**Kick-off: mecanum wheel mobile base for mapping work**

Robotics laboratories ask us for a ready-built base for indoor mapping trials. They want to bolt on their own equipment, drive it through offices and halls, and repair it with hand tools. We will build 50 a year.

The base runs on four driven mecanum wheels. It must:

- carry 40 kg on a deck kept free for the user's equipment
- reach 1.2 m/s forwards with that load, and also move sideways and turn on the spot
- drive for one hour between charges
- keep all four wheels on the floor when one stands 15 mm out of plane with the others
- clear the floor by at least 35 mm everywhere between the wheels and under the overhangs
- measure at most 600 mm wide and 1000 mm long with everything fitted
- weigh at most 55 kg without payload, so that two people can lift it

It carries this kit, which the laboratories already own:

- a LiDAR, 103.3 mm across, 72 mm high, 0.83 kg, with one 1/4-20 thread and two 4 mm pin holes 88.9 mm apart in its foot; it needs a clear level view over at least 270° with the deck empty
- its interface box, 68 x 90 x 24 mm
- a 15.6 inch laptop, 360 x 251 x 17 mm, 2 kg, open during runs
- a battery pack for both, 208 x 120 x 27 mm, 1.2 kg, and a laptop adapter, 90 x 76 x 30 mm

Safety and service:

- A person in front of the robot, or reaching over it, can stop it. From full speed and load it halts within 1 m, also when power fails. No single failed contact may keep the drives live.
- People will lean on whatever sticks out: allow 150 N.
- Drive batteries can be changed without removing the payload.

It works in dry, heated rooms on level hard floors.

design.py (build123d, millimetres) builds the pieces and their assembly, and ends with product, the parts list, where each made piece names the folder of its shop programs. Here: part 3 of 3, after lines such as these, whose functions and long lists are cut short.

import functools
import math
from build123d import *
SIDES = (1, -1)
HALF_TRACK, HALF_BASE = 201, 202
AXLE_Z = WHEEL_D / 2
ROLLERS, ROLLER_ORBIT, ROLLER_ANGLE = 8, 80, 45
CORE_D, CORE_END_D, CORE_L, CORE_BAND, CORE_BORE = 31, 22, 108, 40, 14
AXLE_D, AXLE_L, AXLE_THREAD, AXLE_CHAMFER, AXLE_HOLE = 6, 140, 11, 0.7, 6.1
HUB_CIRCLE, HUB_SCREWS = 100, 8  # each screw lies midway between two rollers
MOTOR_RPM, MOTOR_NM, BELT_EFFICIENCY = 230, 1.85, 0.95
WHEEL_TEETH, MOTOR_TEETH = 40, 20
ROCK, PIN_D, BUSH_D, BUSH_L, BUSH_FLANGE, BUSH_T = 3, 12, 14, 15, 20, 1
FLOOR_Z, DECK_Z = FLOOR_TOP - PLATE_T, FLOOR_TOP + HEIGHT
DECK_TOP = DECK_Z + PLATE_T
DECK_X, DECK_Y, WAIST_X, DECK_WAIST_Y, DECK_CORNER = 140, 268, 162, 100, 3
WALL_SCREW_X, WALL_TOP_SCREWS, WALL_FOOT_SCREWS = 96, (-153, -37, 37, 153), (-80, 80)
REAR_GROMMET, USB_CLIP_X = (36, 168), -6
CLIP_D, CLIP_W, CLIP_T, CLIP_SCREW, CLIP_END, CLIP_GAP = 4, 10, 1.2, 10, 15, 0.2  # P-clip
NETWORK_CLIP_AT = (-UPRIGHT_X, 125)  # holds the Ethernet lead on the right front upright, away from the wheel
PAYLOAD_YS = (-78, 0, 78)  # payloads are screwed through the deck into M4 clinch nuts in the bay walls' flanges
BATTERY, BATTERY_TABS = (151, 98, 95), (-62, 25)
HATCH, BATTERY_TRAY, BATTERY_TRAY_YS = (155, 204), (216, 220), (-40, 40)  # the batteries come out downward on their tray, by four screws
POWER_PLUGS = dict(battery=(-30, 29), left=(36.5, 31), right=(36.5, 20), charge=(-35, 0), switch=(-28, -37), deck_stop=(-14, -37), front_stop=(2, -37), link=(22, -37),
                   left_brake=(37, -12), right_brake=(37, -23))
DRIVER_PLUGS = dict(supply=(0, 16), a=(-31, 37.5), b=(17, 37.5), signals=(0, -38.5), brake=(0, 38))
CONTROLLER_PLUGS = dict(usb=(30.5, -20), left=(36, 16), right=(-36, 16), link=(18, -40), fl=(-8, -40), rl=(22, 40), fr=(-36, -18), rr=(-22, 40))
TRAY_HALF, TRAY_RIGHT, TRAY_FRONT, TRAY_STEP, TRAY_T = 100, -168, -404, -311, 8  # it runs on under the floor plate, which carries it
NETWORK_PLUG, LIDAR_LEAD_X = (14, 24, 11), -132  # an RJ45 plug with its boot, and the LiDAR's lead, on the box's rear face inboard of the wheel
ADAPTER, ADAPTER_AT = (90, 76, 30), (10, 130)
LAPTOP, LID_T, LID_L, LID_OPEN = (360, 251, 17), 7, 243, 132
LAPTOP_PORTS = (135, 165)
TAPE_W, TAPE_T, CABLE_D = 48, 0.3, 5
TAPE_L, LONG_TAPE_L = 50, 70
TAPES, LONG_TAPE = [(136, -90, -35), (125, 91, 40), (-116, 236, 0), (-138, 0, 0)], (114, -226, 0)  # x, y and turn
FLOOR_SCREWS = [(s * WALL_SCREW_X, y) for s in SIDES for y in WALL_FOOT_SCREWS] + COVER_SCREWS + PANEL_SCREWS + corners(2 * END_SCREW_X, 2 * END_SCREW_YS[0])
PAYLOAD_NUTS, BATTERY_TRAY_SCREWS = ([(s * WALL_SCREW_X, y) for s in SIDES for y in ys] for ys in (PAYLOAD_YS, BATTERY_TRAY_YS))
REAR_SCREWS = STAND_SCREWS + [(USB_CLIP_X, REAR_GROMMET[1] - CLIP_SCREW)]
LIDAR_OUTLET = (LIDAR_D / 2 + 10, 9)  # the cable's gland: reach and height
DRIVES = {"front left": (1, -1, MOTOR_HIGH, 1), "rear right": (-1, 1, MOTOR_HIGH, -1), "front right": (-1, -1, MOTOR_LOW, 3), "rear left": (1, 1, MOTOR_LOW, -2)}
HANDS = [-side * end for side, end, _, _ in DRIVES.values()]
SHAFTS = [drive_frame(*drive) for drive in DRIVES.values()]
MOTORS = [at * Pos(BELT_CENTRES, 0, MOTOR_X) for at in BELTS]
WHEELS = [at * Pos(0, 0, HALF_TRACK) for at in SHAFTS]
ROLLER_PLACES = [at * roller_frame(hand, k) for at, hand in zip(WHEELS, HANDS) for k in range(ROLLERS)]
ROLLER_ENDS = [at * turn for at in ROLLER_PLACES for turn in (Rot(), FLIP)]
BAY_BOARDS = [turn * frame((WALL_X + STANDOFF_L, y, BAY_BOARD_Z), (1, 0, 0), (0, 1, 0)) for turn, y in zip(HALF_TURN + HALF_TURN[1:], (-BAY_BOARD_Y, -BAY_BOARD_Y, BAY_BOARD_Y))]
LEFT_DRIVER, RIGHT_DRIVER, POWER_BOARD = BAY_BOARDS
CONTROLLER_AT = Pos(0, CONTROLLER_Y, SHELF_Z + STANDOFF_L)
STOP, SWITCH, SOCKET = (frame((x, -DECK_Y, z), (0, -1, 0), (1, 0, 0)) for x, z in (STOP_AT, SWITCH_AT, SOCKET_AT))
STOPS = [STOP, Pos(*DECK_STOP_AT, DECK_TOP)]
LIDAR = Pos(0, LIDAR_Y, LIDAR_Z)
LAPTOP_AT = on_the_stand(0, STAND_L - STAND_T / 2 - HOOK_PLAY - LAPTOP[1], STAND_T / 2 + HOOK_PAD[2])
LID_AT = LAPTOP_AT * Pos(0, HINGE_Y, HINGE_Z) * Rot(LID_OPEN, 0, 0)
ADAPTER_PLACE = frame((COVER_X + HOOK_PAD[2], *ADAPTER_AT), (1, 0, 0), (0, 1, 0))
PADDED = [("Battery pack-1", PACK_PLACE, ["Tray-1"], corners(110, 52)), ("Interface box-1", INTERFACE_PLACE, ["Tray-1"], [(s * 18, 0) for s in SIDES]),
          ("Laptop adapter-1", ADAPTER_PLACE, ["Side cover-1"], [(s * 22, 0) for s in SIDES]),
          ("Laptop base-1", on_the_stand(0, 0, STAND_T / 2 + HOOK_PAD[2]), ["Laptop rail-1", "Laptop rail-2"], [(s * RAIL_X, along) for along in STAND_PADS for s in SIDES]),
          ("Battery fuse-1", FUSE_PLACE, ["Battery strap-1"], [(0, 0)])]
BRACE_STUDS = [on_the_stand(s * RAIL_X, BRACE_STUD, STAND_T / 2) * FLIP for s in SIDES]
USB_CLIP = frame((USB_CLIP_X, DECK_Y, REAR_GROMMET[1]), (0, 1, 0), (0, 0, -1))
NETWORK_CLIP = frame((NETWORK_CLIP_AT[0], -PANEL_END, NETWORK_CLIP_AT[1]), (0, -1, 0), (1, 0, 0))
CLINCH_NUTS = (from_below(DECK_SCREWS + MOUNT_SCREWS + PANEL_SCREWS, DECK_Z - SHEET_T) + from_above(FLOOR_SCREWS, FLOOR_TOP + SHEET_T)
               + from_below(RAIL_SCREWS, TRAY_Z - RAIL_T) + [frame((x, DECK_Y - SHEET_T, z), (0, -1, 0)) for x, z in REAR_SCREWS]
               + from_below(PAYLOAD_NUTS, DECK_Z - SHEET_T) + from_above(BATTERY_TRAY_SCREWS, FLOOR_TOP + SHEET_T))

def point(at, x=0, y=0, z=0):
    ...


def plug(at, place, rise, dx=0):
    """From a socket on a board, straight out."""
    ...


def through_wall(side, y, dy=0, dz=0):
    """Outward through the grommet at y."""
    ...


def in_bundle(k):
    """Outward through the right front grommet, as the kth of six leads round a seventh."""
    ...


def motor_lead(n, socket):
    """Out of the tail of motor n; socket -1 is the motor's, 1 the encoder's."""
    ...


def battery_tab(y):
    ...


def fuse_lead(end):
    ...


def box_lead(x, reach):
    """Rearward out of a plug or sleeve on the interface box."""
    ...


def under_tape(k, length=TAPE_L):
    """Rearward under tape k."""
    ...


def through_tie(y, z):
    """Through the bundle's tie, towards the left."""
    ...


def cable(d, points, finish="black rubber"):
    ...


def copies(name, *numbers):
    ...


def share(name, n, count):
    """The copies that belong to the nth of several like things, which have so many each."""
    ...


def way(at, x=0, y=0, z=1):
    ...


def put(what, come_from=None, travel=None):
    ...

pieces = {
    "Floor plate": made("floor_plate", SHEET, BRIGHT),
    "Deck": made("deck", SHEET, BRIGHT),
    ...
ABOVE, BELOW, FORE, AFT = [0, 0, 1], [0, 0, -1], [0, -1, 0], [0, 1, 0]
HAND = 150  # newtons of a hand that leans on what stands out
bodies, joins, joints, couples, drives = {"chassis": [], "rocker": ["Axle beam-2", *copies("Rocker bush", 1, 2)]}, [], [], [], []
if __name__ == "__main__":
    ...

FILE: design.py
    joints.append({"name": "rocker", "type": "hinge", "on": "chassis", "moves": "rocker", "at": [0, HALF_BASE, AXLE_Z], "axis": AFT, "range": [-ROCK, ROCK], "holds_by": "load"})  # only an uneven floor moves it
    wheel_groups, drive_groups, drive_steps, wheel_steps, tyres = [], [], {-1: [], 1: []}, [], []

    for n, (name, (side, end, _, _)) in enumerate(DRIVES.items(), 1):
        wheel, carrier, out, inward = f"{name} wheel", "rocker" if end > 0 else "chassis", [side, 0, 0], [-side, 0, 0]
        own = {piece: f"{piece}-{n}" for piece in pieces}
        plates = share("Wheel plate A", n, 2) if HANDS[n - 1] > 0 else share("Wheel plate B", n - 2, 2)
        bodies[carrier] += [own[p] for p in ("Outer bearing outer ring", "Inner bearing outer ring", "Drive plate", "Motor carrier", "Gearbox", "Motor", "Belt")]
        bodies[carrier] += share("Plate screw", n, 4) + share("Motor screw", n, 4) + share("Carrier washer", n, 3) + share("Carrier screw", n, 3)
        bodies[wheel] = ([own[p] for p in ("Wheel shaft", "Outer bearing inner ring", "Inner bearing inner ring", "Shaft circlip", "Inner spacer", "Pulley key", "Wheel pulley", "Outer spacer",
                                           "Wheel key", "Hub", "End washer", "Wheel screw")] + plates + share("Hub dowel", n, 2) + share("Hub screw", n, 2 * HUB_SCREWS)
                         + share("Roller axle", n, ROLLERS) + share("Roller sleeve", n, ROLLERS)
                         + [c for p in ("Roller bearing inner ring", "Roller collar", "Axle nut") for c in share(p, n, 2 * ROLLERS)])
        bodies[f"{name} motor"] = [own[p] for p in ("Motor shaft", "Motor key", "Motor pulley", "Set screw")]
        joins += [[own[f"{p} bearing inner ring"], own["Wheel shaft"], "press"] for p in ("Outer", "Inner")] + [[own["Shaft circlip"], own["Wheel shaft"], "snap"]]
        joints += [{"name": wheel, "type": "hinge", "on": carrier, "moves": wheel, "at": point(WHEELS[n - 1]), "axis": [1, 0, 0]},
                   {"name": f"{name} motor", "type": "hinge", "on": carrier, "moves": f"{name} motor", "at": point(MOTORS[n - 1]), "axis": [1, 0, 0]}]
        couples.append({"follows": f"{name} motor", "drive": wheel, "between": [own["Motor pulley"], own["Wheel pulley"]], "belt": own["Belt"]})
        rated = round(MOTOR_NM * WHEEL_TEETH / MOTOR_TEETH * BELT_EFFICIENCY, 1)
        drives.append({"joint": wheel, "by": [own["Gearbox"], own["Motor shaft"]], "rated": rated, "peak": 2 * rated, "speed": 6 * MOTOR_RPM * MOTOR_TEETH / WHEEL_TEETH})
        tyres.append([wheel, *share("Roller tread", n, ROLLERS)])

        build = [put(own["Hub"])]
        for plate, face, come_from in zip(plates, (2 * n - 1, 2 * n), (out, inward)):
            joins.append([f"Hub dowel-{face}", own["Hub"], "press"])
            build += [put(f"Hub dowel-{face}", come_from, 20), put(plate, come_from, 40), put(share("Hub screw", face, HUB_SCREWS), come_from, 25)]
        for r in range((n - 1) * ROLLERS + 1, n * ROLLERS + 1):
            at, roller = ROLLER_PLACES[r - 1], f"roller {r}"
            bodies[roller] = [f"Roller core-{r}", f"Roller tread-{r}", *share("Roller bearing outer ring", r, 2)]
            joints.append({"name": roller, "type": "hinge", "on": wheel, "moves": roller, "at": point(at), "axis": way(at)})
            joins += [[f"Roller tread-{r}", f"Roller core-{r}", "overmould"], [f"Roller bearing outer ring-{2 * r - 1}", f"Roller core-{r}", "press"]]
            steps = [put(f"Roller core-{r}"), {"put": [f"Roller tread-{r}"], "in_place": "poured"}]  # injection moulded round the grooved and primed core
            for e in (2 * r - 1, 2 * r):
                joins.append([f"Roller collar-{e}", f"Roller bearing inner ring-{e}", "press"])
                steps += [put([f"Roller bearing outer ring-{e}", f"Roller bearing inner ring-{e}"], way(ROLLER_ENDS[e - 1]), 10), put(f"Roller collar-{e}", way(ROLLER_ENDS[e - 1]), 10)]
            steps.insert(-2, put(f"Roller sleeve-{r}", way(at, 0, 0, -1), CORE_L))
            wheel_groups.append({"group": roller, "steps": steps})
            build += [put(f"@{roller}", way(at, 1, 0, 0), 50), put(f"Roller axle-{r}", way(at), AXLE_L + 10), *[put(f"Axle nut-{e}", way(ROLLER_ENDS[e - 1]), 20) for e in (2 * r - 1, 2 * r)]]
        wheel_groups.append({"group": wheel, "steps": build})

        keyway, motor_keyway = way(SHAFTS[n - 1], 1, 0, 0), way(MOTORS[n - 1], 1, 0, 0)
        drive_groups += [{"group": f"{name} shaft", "steps": [
            put(own["Wheel shaft"]), put([own["Outer bearing inner ring"], own["Outer bearing outer ring"]], out, 170),
            put([own["Inner bearing inner ring"], own["Inner bearing outer ring"]], inward, 20), put(own["Shaft circlip"], inward, 10)]},
            {"group": f"{name} gearmotor", "steps": [
                put([own["Gearbox"], own["Motor"], own["Motor shaft"]]), put(own["Motor carrier"], out, 30), put(share("Motor screw", n, 4), out, 15), put(own["Motor key"], motor_keyway, 5),
                put(own["Motor pulley"], out, 30), put(own["Set screw"], motor_keyway, 10)]}]
        drive_steps[end] += [
            put(f"@{name} shaft", out, 70), put(own["Drive plate"], out, 160), put(share("Plate screw", n, 4), out, 20),
            put(f"@{name} gearmotor", out, 150), put(share("Carrier washer", n, 3), out, 5), put(share("Carrier screw", n, 3), out, 15),
            put(own["Inner spacer"], out, 160), {"put": [own["Pulley key"]], "path": [[5 * v for v in keyway], [side * 150, 0, 0]]},
            put(own["Wheel pulley"], out, 150), put(own["Outer spacer"], out, 130),
            {"put": [own["Belt"]], "in_place": "wound"}]  # hooked over the motor's pulley and slid on to the wheel's; the carrier is then drawn back in its slots
        wheel_steps += [put(own["Wheel key"], keyway, 10), put(f"@{wheel}", out, 115), put(own["End washer"], out, 10), put(own["Wheel screw"], out, 25)]

    # The sheet that each clinch nut is pressed into
    walls, covers, wheel_panels = copies("Bay wall", 1, 2), copies("Side cover", 1, 1, 2, 2), ["Wheel panel B-1", "Wheel panel A-1", "Wheel panel A-2", "Wheel panel B-2"]
    nut_sheets = ([w for w in walls for _ in WALL_TOP_SCREWS] + covers + copies("Cable hanger", 1, 1, 2, 2) + 4 * ["Rear panel-1"] + 4 * ["Front panel-1"] + wheel_panels
                  + [w for w in walls for _ in WALL_FOOT_SCREWS] + covers + wheel_panels + 2 * ["Rear panel-1", "Front panel-1"] + copies("Tray rail", 1, 1, 2, 2) + len(REAR_SCREWS) * ["Rear panel-1"]
                  + [w for ys in (PAYLOAD_YS, BATTERY_TRAY_YS) for w in walls for _ in ys])
    sheets = {sheet: [put(sheet)] for sheet in nut_sheets + ["Controller shelf-1", "Tray-1", "LiDAR plate-1", *copies("Laptop rail", 1, 2)]}
    for k, (sheet, at) in enumerate(zip(nut_sheets, CLINCH_NUTS), 1):
        joins.append([f"Clinch nut-{k}", sheet, "press"])
        sheets[sheet].append(put(f"Clinch nut-{k}", way(at), 5))
    for k, (sheet, circuit, at) in enumerate(zip(["Bay wall-1", "Bay wall-2", "Bay wall-2", "Controller shelf-1"], ["Driver board-1", "Driver board-2", "Power board-1", "Controller board-1"], BAY_BOARDS + [CONTROLLER_AT]), 1):
        joins += [[post, sheet, "press"] for post in share("Standoff", k, 4)]
        sheets[sheet].append(put(share("Standoff", k, 4), way(at, 0, 0, -1), 15))
        if sheet in walls:
            sheets[sheet] += [put(circuit, way(at), 40), put(share("Board screw", k, 4), way(at), 10)]
    for sheet, grommets, come_from in zip(walls + ["Rear panel-1"], (share("Grommet", 1, 3), share("Grommet", 2, 3), ["Grommet-7"]), ([1, 0, 0], [-1, 0, 0], AFT)):
        joins += [[g, sheet, "snap"] for g in grommets]
        sheets[sheet].insert(1, put(grommets, come_from, 10))
    front_stop, deck_stop = ([put([f"Stop button body-{k}", f"Stop button head-{k}"], way(at), 15), put(f"Stop button nut-{k}", way(at, 0, 0, -1), 10),
                              put(f"Stop button contacts-{k}", way(at, 0, 0, -1), 10)] for k, at in enumerate(STOPS, 1))
    sheets["Front panel-1"] += [*front_stop, put(["Main switch-1", "Charge socket-1"], FORE, 25)]
    sheets["Tray-1"].append(put(share("Tray stud", 1, 4), ABOVE, 20))
    sheets["LiDAR plate-1"] += [put(share("LiDAR pin", 1, 2), ABOVE, 10), put(["LiDAR base-1", "LiDAR rotor-1", "LiDAR head-1", "LiDAR window-1", "LiDAR cap-1"], ABOVE, 10),
                                put("LiDAR washer-1", BELOW, 5), put("LiDAR screw-1", BELOW, 20)]
    for k, at in enumerate(BRACE_STUDS, 1):
        joins.append([f"Brace stud-{k}", f"Laptop rail-{k}", "press"])
        sheets[f"Laptop rail-{k}"] += [put(f"Brace stud-{k}", way(at, 0, 0, -1), 20), put(f"Laptop brace-{k}", way(at), 15), put(f"Brace nut-{k}", way(at), 10)]
    pads = [(thing, at, bases[k % len(bases)]) for thing, at, bases, places in PADDED for k in range(len(places))]
    *pad_steps, fuse_pad = [put(f"Hook pad-{k}", way(at), 5) for k, (_, at, _) in enumerate(pads, 1)]
    joins += [[f"Hook pad-{k}", other, "glue"] for k, (thing, _, base) in enumerate(pads, 1) for other in (thing, base)]  # each half is stuck on, and the halves pull apart by hand
    tapes = [*share("Cable tape", 1, len(TAPES)), "Long cable tape-1"]
    joins += ([[c, "Axle beam-2", "press"] for c in copies("Rocker bush", 1, 2)] + [[c, "Tray-1", "press"] for c in share("Tray stud", 1, 4)]
              + [[c, "LiDAR plate-1", "press"] for c in share("LiDAR pin", 1, 2)] + [[c, "Front panel-1", "snap"] for c in ("Main switch-1", "Charge socket-1")]
              + [[c, "Deck-1", "glue"] for c in tapes] + [["Rocker pin-1", "Cross member-2", "press"], ["Pin circlip-1", "Rocker pin-1", "snap"]]
              + [["Battery pad-1", "Battery tray-1", "glue"], ["Bundle tie-1", "Battery pack-1", "rests"]]
              + [[a, b, "tie"] for a in copies("Battery strap", 1, 2) for b in copies("Battery", 1, 2)])  # drawn tight by a cam buckle, not knotted
    bodies.update({"LiDAR rotor": ["LiDAR rotor-1", "LiDAR head-1"], "laptop lid": ["Laptop lid-1"]})
    joints += [{"name": "LiDAR rotor", "type": "hinge", "on": "chassis", "moves": "LiDAR rotor", "at": point(LIDAR), "axis": ABOVE},
               {"name": "laptop lid", "type": "hinge", "on": "chassis", "moves": "laptop lid", "at": point(LID_AT), "axis": [1, 0, 0], "range": [-LID_OPEN, 8], "holds_by": ["Laptop lid-1", "Laptop base-1"]}]
    for k, (name, at) in enumerate(zip(("stop button", "deck stop button"), STOPS), 1):
        bodies[name] = [f"Stop button head-{k}"]
        joints.append({"name": name, "type": "slide", "on": "chassis", "moves": name, "at": point(at), "axis": way(at, 0, 0, -1), "range": [0, 4], "holds_by": [f"Stop button head-{k}", f"Stop button body-{k}"]})
    drives.append({"joint": "LiDAR rotor", "by": ["LiDAR base-1", "LiDAR rotor-1"], "rated": 0.02, "peak": 0.05, "speed": 7200})  # inside the puck

    # The screws of wheels, axles, drives, frame and LiDAR go in with medium thread locker, which is not among the joins
    order = [
        *wheel_groups, *drive_groups, *[{"group": sheet, "steps": steps} for sheet, steps in sheets.items()],
        {"group": "front axle", "steps": [put("Axle beam-1"), *drive_steps[-1], put("@Controller shelf-1", ABOVE, 20), put(share("Shelf screw", 1, 2), ABOVE, 15),
                                          put("Controller board-1", ABOVE, 30), put(share("Board screw", 4, 4), ABOVE, 10)]},
        {"group": "pivot", "steps": [put("Cross member-2"), put("Rocker pin-1", AFT, 90)]},
        {"group": "rear axle", "steps": [put("Axle beam-2"), put("Rocker bush-1", AFT, 20), put("Rocker bush-2", FORE, 20), put("@pivot", AFT, 80),
                                         put("Cross member-1", FORE, 20), put("Pin circlip-1", FORE, 10), *drive_steps[1]]},
        put("Floor plate-1"), put(share("Rocker buffer", 1, 2), ABOVE, 20), put(share("Buffer screw", 1, 2), ABOVE, 25), put(share("Buffer nut", 1, 2), BELOW, 15),
        put("@rear axle", ABOVE, 30), put(copies("Frame screw", *range(9, 17)), BELOW, 20),
        put(share("Riser", 1, 4), ABOVE, 20), put("@front axle", ABOVE, 30), put(share("Beam screw", 1, 4), BELOW, 35),
        put(share("Upright", 1, 4), ABOVE, 140), put(share("Frame screw", 1, 8), BELOW, 20), put(share("Slot nut", 1, 8)[::2], ABOVE, 115), put(share("Slot nut", 1, 8)[1::2], ABOVE, 40), put("Slot nut-9", ABOVE, 80),
        put("@Bay wall-1", ABOVE, 140), put("@Bay wall-2", ABOVE, 140), put("@Front panel-1", FORE, 50), put("@Rear panel-1", AFT, 50),
        *[put(f"@{sheet}", [side, 0, 0], 130) for sheet, side in zip(wheel_panels + copies("Side cover", 1, 2), (1, 1, -1, -1, 1, -1))],
        put(share("Panel screw", 1, 4), [1, 0, 0], 15), put(share("Panel screw", 2, 4), [-1, 0, 0], 15), put(share("Floor screw", 1, len(FLOOR_SCREWS)), BELOW, 15),
        {"group": "tray", "steps": [put("@Tray-1"), put("@Tray rail-1", BELOW, 20), put("@Tray rail-2", BELOW, 20), put(share("Tray nut", 1, 4), BELOW, 15)]},
        put("@tray", BELOW, 20), put(share("Rail screw", 1, 4), ABOVE, 25), put("Cable clip-1", AFT, 10), put("Clip screw-1", AFT, 12), put("Network clip-1", FORE, 10), put("Clip screw-2", FORE, 12),
        {"group": "deck", "steps": [put("Deck-1"), put("@Cable hanger-1", BELOW, 20), put("@Cable hanger-2", BELOW, 20), put(share("Deck screw", 4, 4), ABOVE, 15), *deck_stop]},
        put("@deck", ABOVE, 40), put(share("Deck screw", 1, 12) + share("Deck screw", 5, 4) + share("Corner screw", 1, 8) + share("Flush screw", 1, 4), ABOVE, 20),
        {"group": "batteries", "steps": [put("Battery tray-1"), put("Battery pad-1", ABOVE, 10), put("Battery-1", ABOVE, 20), put("Battery-2", ABOVE, 20),
                                         {"put": share("Battery strap", 1, 2), "in_place": "tied"}, fuse_pad, put("Battery fuse-1", ABOVE, 10)]},
        put("@batteries", BELOW, 120), put(share("Battery tray screw", 1, len(BATTERY_TRAY_SCREWS)), BELOW, 15),  # with the robot on blocks
        *wheel_steps, put("@LiDAR plate-1", ABOVE, 20), put(share("Mount screw", 1, 4), ABOVE, 25),
        put("@Laptop rail-1", AFT, 30), put("@Laptop rail-2", AFT, 30), *[{"put": share("Stand screw", k, 3), "path": [[0, 12, 0], [-side * 30, 0, 0], [0, 180, 0]]} for k, side in enumerate(SIDES, 1)], *pad_steps,
        put(["Battery pack-1", "Interface box-1"], ABOVE, 10), put("Laptop adapter-1", [1, 0, 0], 110),
        put(["Laptop base-1", "Laptop lid-1"], way(LAPTOP_AT), 40), {"put": ["Bundle tie-1"], "in_place": "tied"}, put(tapes, ABOVE, 10),
    ]

    # Supply rails and what hangs on them
    # 24 V battery: two 12 V 12 Ah blocks in series with the 25 A main fuse in their link, so that it guards every lead; 4 mm2 leads and an XT60 plug to the power board. The charge socket has a 5 A fuse, and its 0.75 mm2 lead the only Mini-Fit Jr plug (5557-02R, 9 A).
    # 24 V control: 2 A fuse and main switch; feeds the 5 V converter and two stop channels, each through one NC contact of both stop buttons (four-core leads; a JST XA plug on the deck button's, XH on the front one's) and a transistor that the controller holds on.
    # The first channel charges the drivers through 22 ohm and then closes the 30 A relay (23 A of inrush); the second holds the four brake relays open, by a two-core lead to each driver. Either alone cuts all four drives.
    # 24 V motors: behind the 30 A relay, 12 A rated and 24 A peak; a 15 A fuse, 1.5 mm2 leads and XT30 plugs to each driver board, and a diode back to the battery.
    # The controller reads this rail, so that it finds a welded relay at the next stop; after a stop it waits for a new command from the laptop.
    # Motors, 3 A rated: left driver A front left, B rear left; right driver A rear right, B front right; 0.75 mm2 leads and VH plugs. Each has a 5 A fuse and a shunt in its lead; the controller holds it to 6 A, and the driver to 8 A.
    # Braking: on a stop, or without power, each motor is laid across 1.5 ohm: 5.6 A from full speed, which halts the laden 90 kg in about 0.4 m. It does not hold: on a 1:12 ramp it creeps at 0.2 m/s, so it parks on level floors only.
    # 5 V, 0.5 A: by the link cable to the controller, which makes 3.3 V for itself and the four encoders; each has a four-core lead to its timer input.
    # Each driver has a ten-core signal cable from the controller; the controller has a USB cable to the laptop.
    # External pack: 12 V, 0.7 A to the interface box and on through the LiDAR's cable; 20 V, 6 A to the adapter and on to the laptop. Ethernet joins box and laptop.
    tabs = [battery_tab(s * BATTERY[1] / 2 + k * BATTERY_TABS[1]) for s in (-1, 1) for k in (-1, 1)]
    cables = [
        cable(4, [tabs[1], (-26, -28, 159), (-13, -52, 156), (9, -81, 157), (28, -77, 160), *fuse_lead(-1)[::-1]], "red rubber"),
        cable(4, [*fuse_lead(1), (28, 6, 162), (0, 22, 160), (-30, 24, 160), tabs[2]], "red rubber"),
        # The loops in the battery leads let the tray down until the tabs can be pulled
        cable(4, [tabs[0], (-42, -85, 157), (-14, -93, 160), (0, -83, 160), (0, -66, 162), (-11, -54, 164), (-34, -46, 166), (-47, -30, 165), (-58, -10, 164), *through_wall(-1, 0, -3, -3),
                  (-124, 4, 173), (-133, 0, 167), (-133, -14, 150), *plug(POWER_BOARD, POWER_PLUGS["battery"], 20, 3.6)[::-1]], "red rubber"),
        cable(4, [tabs[3], (-42, 85, 159), (-14, 93, 159), (0, 83, 159), (0, 66, 159), (-12, 54, 160), (-34, 47, 164), (-47, 30, 166), (-57, 10, 168), *through_wall(-1, 0, 3, -3),
                  (-120, 14, 175), (-135, 11, 167), (-135, -6, 148), *plug(POWER_BOARD, POWER_PLUGS["battery"], 20, -3.6)[::-1]]),
        cable(5, [*plug(POWER_BOARD, POWER_PLUGS["left"], 20), (-128, -82, 157), (-124, -59, 183), (-97, -50, 179), *in_bundle(0)[::-1], (-60, -49, 182), (5, -22, 172), (44, -6, 175), *through_wall(1, 0, 0, -2), (114, -6, 162), (129, -23, 145), (124, -41, 135),
                  *plug(LEFT_DRIVER, DRIVER_PLUGS["supply"], 20)[::-1]], "red rubber"),
        cable(5, [*plug(POWER_BOARD, POWER_PLUGS["right"], 20), (-126, -74, 132), (-137, -31, 130), (-140, 14, 130), (-128, 42, 130), *plug(RIGHT_DRIVER, DRIVER_PLUGS["supply"], 20)[::-1]], "red rubber"),
        cable(2.5, [*plug(POWER_BOARD, POWER_PLUGS["left_brake"], 16), (-118, -78, 110), (-117, -61, 145), (-105, -55, 172), *through_wall(-1, -50)[::-1], (-40, -41, 175), (0, -18, 171), (44, -1, 176), *through_wall(1, 0, 0, 4), (112, -8, 174), (122, -36, 160),
                    *plug(LEFT_DRIVER, DRIVER_PLUGS["brake"], 16)[::-1]], "yellow rubber"),
        cable(2.5, [*plug(POWER_BOARD, POWER_PLUGS["right_brake"], 16), (-126, -76, 94), (-135, -48, 102), (-144, -10, 118), (-141, 26, 143), (-124, 46, 152), *plug(RIGHT_DRIVER, DRIVER_PLUGS["brake"], 16)[::-1]], "yellow rubber"),
        cable(4, [*motor_lead(1, -1), (-59, -126, 146), (-45, -102, 167), (9, -87, 170), (50, -58, 170), *through_wall(1, -50, -3, -2), (113, -47, 171), (123, -51, 167), (126, -69, 156),
                  *plug(LEFT_DRIVER, DRIVER_PLUGS["a"], 18)[::-1]], "red rubber"),
        cable(4, [*motor_lead(4, -1), (-60, 117, 111), (-52, 107, 149), (-25, 96, 166), (45, 56, 169), *through_wall(1, 50), (114, 40, 170), (130, 4, 162), (124, -26, 153), *plug(LEFT_DRIVER, DRIVER_PLUGS["b"], 18)[::-1]], "red rubber"),
        cable(4, [*motor_lead(2, -1), (61, 126, 150), (45, 107, 173), (0, 80, 176), (-50, 54, 174), *through_wall(-1, 50, 0, 1), (-114, 50, 174), (-123, 57, 169), (-121, 73, 157),
                  *plug(RIGHT_DRIVER, DRIVER_PLUGS["a"], 18)[::-1]], "red rubber"),
        cable(4, [*motor_lead(3, -1), (60, -116, 112), (53, -107, 149), (27, -87, 173), (-10, -40, 182), (-33, -21, 179), *through_wall(-1, 0, -3, 3), (-115, -9, 179), (-142, 16, 160), *plug(RIGHT_DRIVER, DRIVER_PLUGS["b"], 18)[::-1]], "red rubber"),
        cable(3, [*motor_lead(1, 1), (-57, -160, 147), (-53, -216, 161), (-28, -246, 169), *plug(CONTROLLER_AT, CONTROLLER_PLUGS["fl"], 16)[::-1]], "grey rubber"),
        cable(3, [*motor_lead(3, 1), (60, -152, 100), (64, -168, 128), (56, -195, 160), (20, -222, 164), (-22, -230, 168), *plug(CONTROLLER_AT, CONTROLLER_PLUGS["fr"], 16)[::-1]], "grey rubber"),
        cable(3, [*motor_lead(2, 1), (61, 138, 161), (46, 118, 180), (-8, 60, 178), (-18, -60, 186), (-22, -150, 176), *plug(CONTROLLER_AT, CONTROLLER_PLUGS["rr"], 18)[::-1]], "grey rubber"),
        cable(3, [*motor_lead(4, 1), (-62, 123, 94), (-68, 110, 120), (-62, 108, 162), (-20, 100, 180), (22, 40, 182), (24, -60, 185), (25, -150, 176), *plug(CONTROLLER_AT, CONTROLLER_PLUGS["rl"], 18)[::-1]], "grey rubber"),
        cable(4.5, [*plug(CONTROLLER_AT, CONTROLLER_PLUGS["left"], 16), (42, -179, 177), (48, -120, 178), (51, -62, 184), *through_wall(1, -50, 2, 3), (118, -46, 174), (136, -52, 125), (126, -50, 84),
                    *plug(LEFT_DRIVER, DRIVER_PLUGS["signals"], 16)[::-1]], "grey rubber"),
        cable(4.5, [*plug(CONTROLLER_AT, CONTROLLER_PLUGS["right"], 16), (-36, -180, 177), (-32, -110, 181), (-25, -32, 188), (-58, 4, 180), *through_wall(-1, 0, 3, 3), (-111, 14, 182), (-150, 30, 135), (-128, 44, 84),
                    *plug(RIGHT_DRIVER, DRIVER_PLUGS["signals"], 16)[::-1]], "grey rubber"),
        cable(4, [*plug(CONTROLLER_AT, CONTROLLER_PLUGS["link"], 16), (0, -244, 175), (-36, -218, 178), (-44, -160, 182), (-44, -92, 183), (-56, -61, 183), *in_bundle(1), (-111, -57, 179), (-128, -60, 130), (-122, -68, 86),
                  *plug(POWER_BOARD, POWER_PLUGS["link"], 16)[::-1]], "grey rubber"),
        cable(4, [point(STOP, -4.4, 6.5, -32), (-39, -237, 124), (-58, -231, 134), (-58, -199, 150), (-56, -130, 168), (-52, -80, 172), (-59, -63, 172), *in_bundle(2), (-101, -56, 168), (-117, -48, 126), (-119, -50, 88),
                  *plug(POWER_BOARD, POWER_PLUGS["front_stop"], 14)[::-1]], "yellow rubber"),
        cable(4, [*[point(STOPS[1], -4.4, 6.5, z) for z in (-32, -38)], (-88, -200, 137), (-90, -161, 134), (-84, -129, 132), (-66, -111, 156), (-48, -84, 162), (-58, -59, 161), *in_bundle(3), (-108, -50, 157), (-117, -38, 122), (-119, -34, 87),
                  *plug(POWER_BOARD, POWER_PLUGS["deck_stop"], 14)[::-1]], "yellow rubber"),
        cable(3, [point(SWITCH, 0, 0, -19), (6, -240, 94), (-39, -239, 96), (-62, -237, 125), (-64, -205, 146), (-62, -130, 174), (-40, -78, 173), (-50, -48, 162), *in_bundle(4), (-112, -42, 160), (-124, -28, 120), (-118, -21, 86),
                  *plug(POWER_BOARD, POWER_PLUGS["switch"], 14)[::-1]]),
        cable(3.5, [point(SOCKET, 0, 0, -16), (26, -243, 114), (49, -237, 119), (61, -230, 136), (51, -224, 161), (33, -190, 171), (-9, -140, 170), (-26, -82, 176), (-51, -40, 178), *in_bundle(5), (-116, -35, 176), (-132, -26, 140), (-124, -15, 119),
                    *plug(POWER_BOARD, POWER_PLUGS["charge"], 16)[::-1]], "red rubber"),
        cable(4, [point(CONTROLLER_AT, *CONTROLLER_PLUGS["usb"], 7), (68, -234, 147), (82, -240, 162), (62, -246, 177), (24, -234, 179), (10, -210, 177), (10, -175, 177), (8, -60, 186), (8, 60, 187), (10, 175, 177), (10, 215, 177), (32, 243, 172),
                  *[(REAR_GROMMET[0] + dx, DECK_Y + dy, REAR_GROMMET[1]) for dx, dy in ((3, -7), (-2, 5), (-16, 9))], *[point(USB_CLIP, 0, s * CLIP_W, CLIP_T + CLIP_D / 2) for s in (-1, 1)], (-40, 279, 161), (-74, 300, 140), (-168, 338, 108), (-203, 356, 111),
                  *[point(LAPTOP_AT, -LAPTOP[0] / 2 - out, LAPTOP_PORTS[1], LAPTOP[2] / 2) for out in (10, -3)]]),
        cable(CABLE_D, [*box_lead(NETWORK_CLIP_AT[0], NETWORK_PLUG[1]), (-116, -275, 73), (-116, -270, 86), *[point(NETWORK_CLIP, 0, s * CLIP_W, CLIP_T + CABLE_D / 2) for s in (-1, 1)],
                        (-116, -282, 178), (-116, -274, 196), (-116, -258, 199), (-118, -176, 199), (-131, -100, 199), *under_tape(3), (-144, 70, 199), (-136, 135, 199),
                        *under_tape(2), (-118, 279, 197), (-126, 292, 164), (-164, 318, 130), (-203, 336, 132), *[point(LAPTOP_AT, -LAPTOP[0] / 2 - out, LAPTOP_PORTS[0], LAPTOP[2] / 2) for out in (10, -3)]]),
        cable(CABLE_D, [(84, -292, 72), (92, -280, 76), (112, -276, 110), (115, -282, 180), (114, -274, 197), *under_tape(4, LONG_TAPE_L), (113, -150, 199), *under_tape(0), (167, -58, 198), (176, -62, 160),
                        (176, -60, 128), point(ADAPTER_PLACE, -ADAPTER[0] / 2 - 8, -12, ADAPTER[2] / 2)]),
        cable(CABLE_D, [point(ADAPTER_PLACE, ADAPTER[0] / 2 + 8, -12, ADAPTER[2] / 2), (176, 80, 130), (174, 78, 175), (162, 66, 199), *under_tape(1), (104, 135, 199), (100, 196, 199), (92, 262, 199), (92, 280, 194),
                        (102, 292, 162), (160, 318, 128), (203, 336, 132), *[point(LAPTOP_AT, LAPTOP[0] / 2 + out, LAPTOP_PORTS[0], LAPTOP[2] / 2) for out in (10, -3)]]),
        cable(3.5, [(-118, -409, 69), (-116, -420, 68), (-106, -422, 66), (-96, -414, 68), (-90, -408, 70)]),
        cable(6, [point(LIDAR, 0, LIDAR_OUTLET[0] - 2, LIDAR_OUTLET[1]), (4, -232, 213), (28, -222, 213), (52, -244, 214), (60, -290, 208), (52, -338, 178), (16, -352, 112), (-14, -356, 98),
                  *through_tie(8, 11.5)[::-1], (-100, -352, 106), (-140, -322, 112), (-168, -326, 100), (-158, -362, 90), (-110, -378, 92),
                  *through_tie(-8, 5), (10, -376, 88), (55, -380, 88), (92, -362, 88), (100, -330, 88), (76, -304, 88), (35, -305, 88), (0, -340, 88),
                  *through_tie(8, 5)[::-1], (-100, -362, 94), (-138, -334, 100), (-158, -340, 92), (-148, -372, 86), (-110, -387, 88),
                  *through_tie(0, 5), (8, -368, 88), (52, -372, 88), (84, -357, 88), (90, -331, 88), (70, -313, 88), (38, -314, 88), (4, -346, 90),
                  *through_tie(0, 11.5)[::-1], (-104, -368, 102), (-146, -348, 106), (-172, -352, 96), (-160, -382, 92), (-112, -388, 97),
                  *through_tie(-7.5, 11.5), (10, -384, 92), (58, -389, 88), (100, -368, 88), (106, -326, 92), (76, -302, 94), (30, -304, 94), (-10, -332, 92), (-50, -346, 88),
                  (-92, -326, 98), (-120, -306, 106), (-130, -290, 98), (-132, -286, 82), (-132, -294, 72), *box_lead(LIDAR_LEAD_X, 4)[::-1]], "#4a4a4c rubber"),
    ]

    def leg(distance, scans, seconds):
        return {"move": {"roll": distance, "LiDAR rotor": 360 * scans}, "seconds": seconds}

    product = {
        "name": "Mecanum wheel research base with LiDAR",
        "yearly": 50,
        "pieces": pieces,
        "bodies": bodies,
        "joins": joins,
        "joints": joints,
        "stops": [{"joint": "rocker", "at": s * ROCK, "between": ["Axle beam-2", buffer_copy]} for s, buffer_copy in zip(SIDES, copies("Rocker buffer", 1, 2))],
        "couples": couples,
        "drives": drives,
        "rolls": {"along": FORE, "wheels": tyres},  # it also runs sideways and slantwise and spins on the spot, which turns the rollers
        "tools": [{"on": "Deck-1", "at": [0, 0, DECK_TOP], "payload_kg": 40}],
        "carries": [{"on": ["Deck-1"], "newtons": 400}],
        "cables": cables,
        "order": order,
        "show": [leg(900, 3, 2.5), leg(1100, 4, 1), leg(0, 7, 2.5)],
        "spec": {"grams": 45000, "volts": 24,
                 "loads": [{"on": "Tray-1", "newtons": HAND, "way": BELOW, "at": [0, TRAY_FRONT, FLOOR_Z]},
                           {"on": "Laptop base-1", "newtons": HAND, "way": way(LAPTOP_AT, 0, 0, -1), "at": point(LAPTOP_AT, 0, 0.85 * LAPTOP[1], LAPTOP[2])}]},
    }
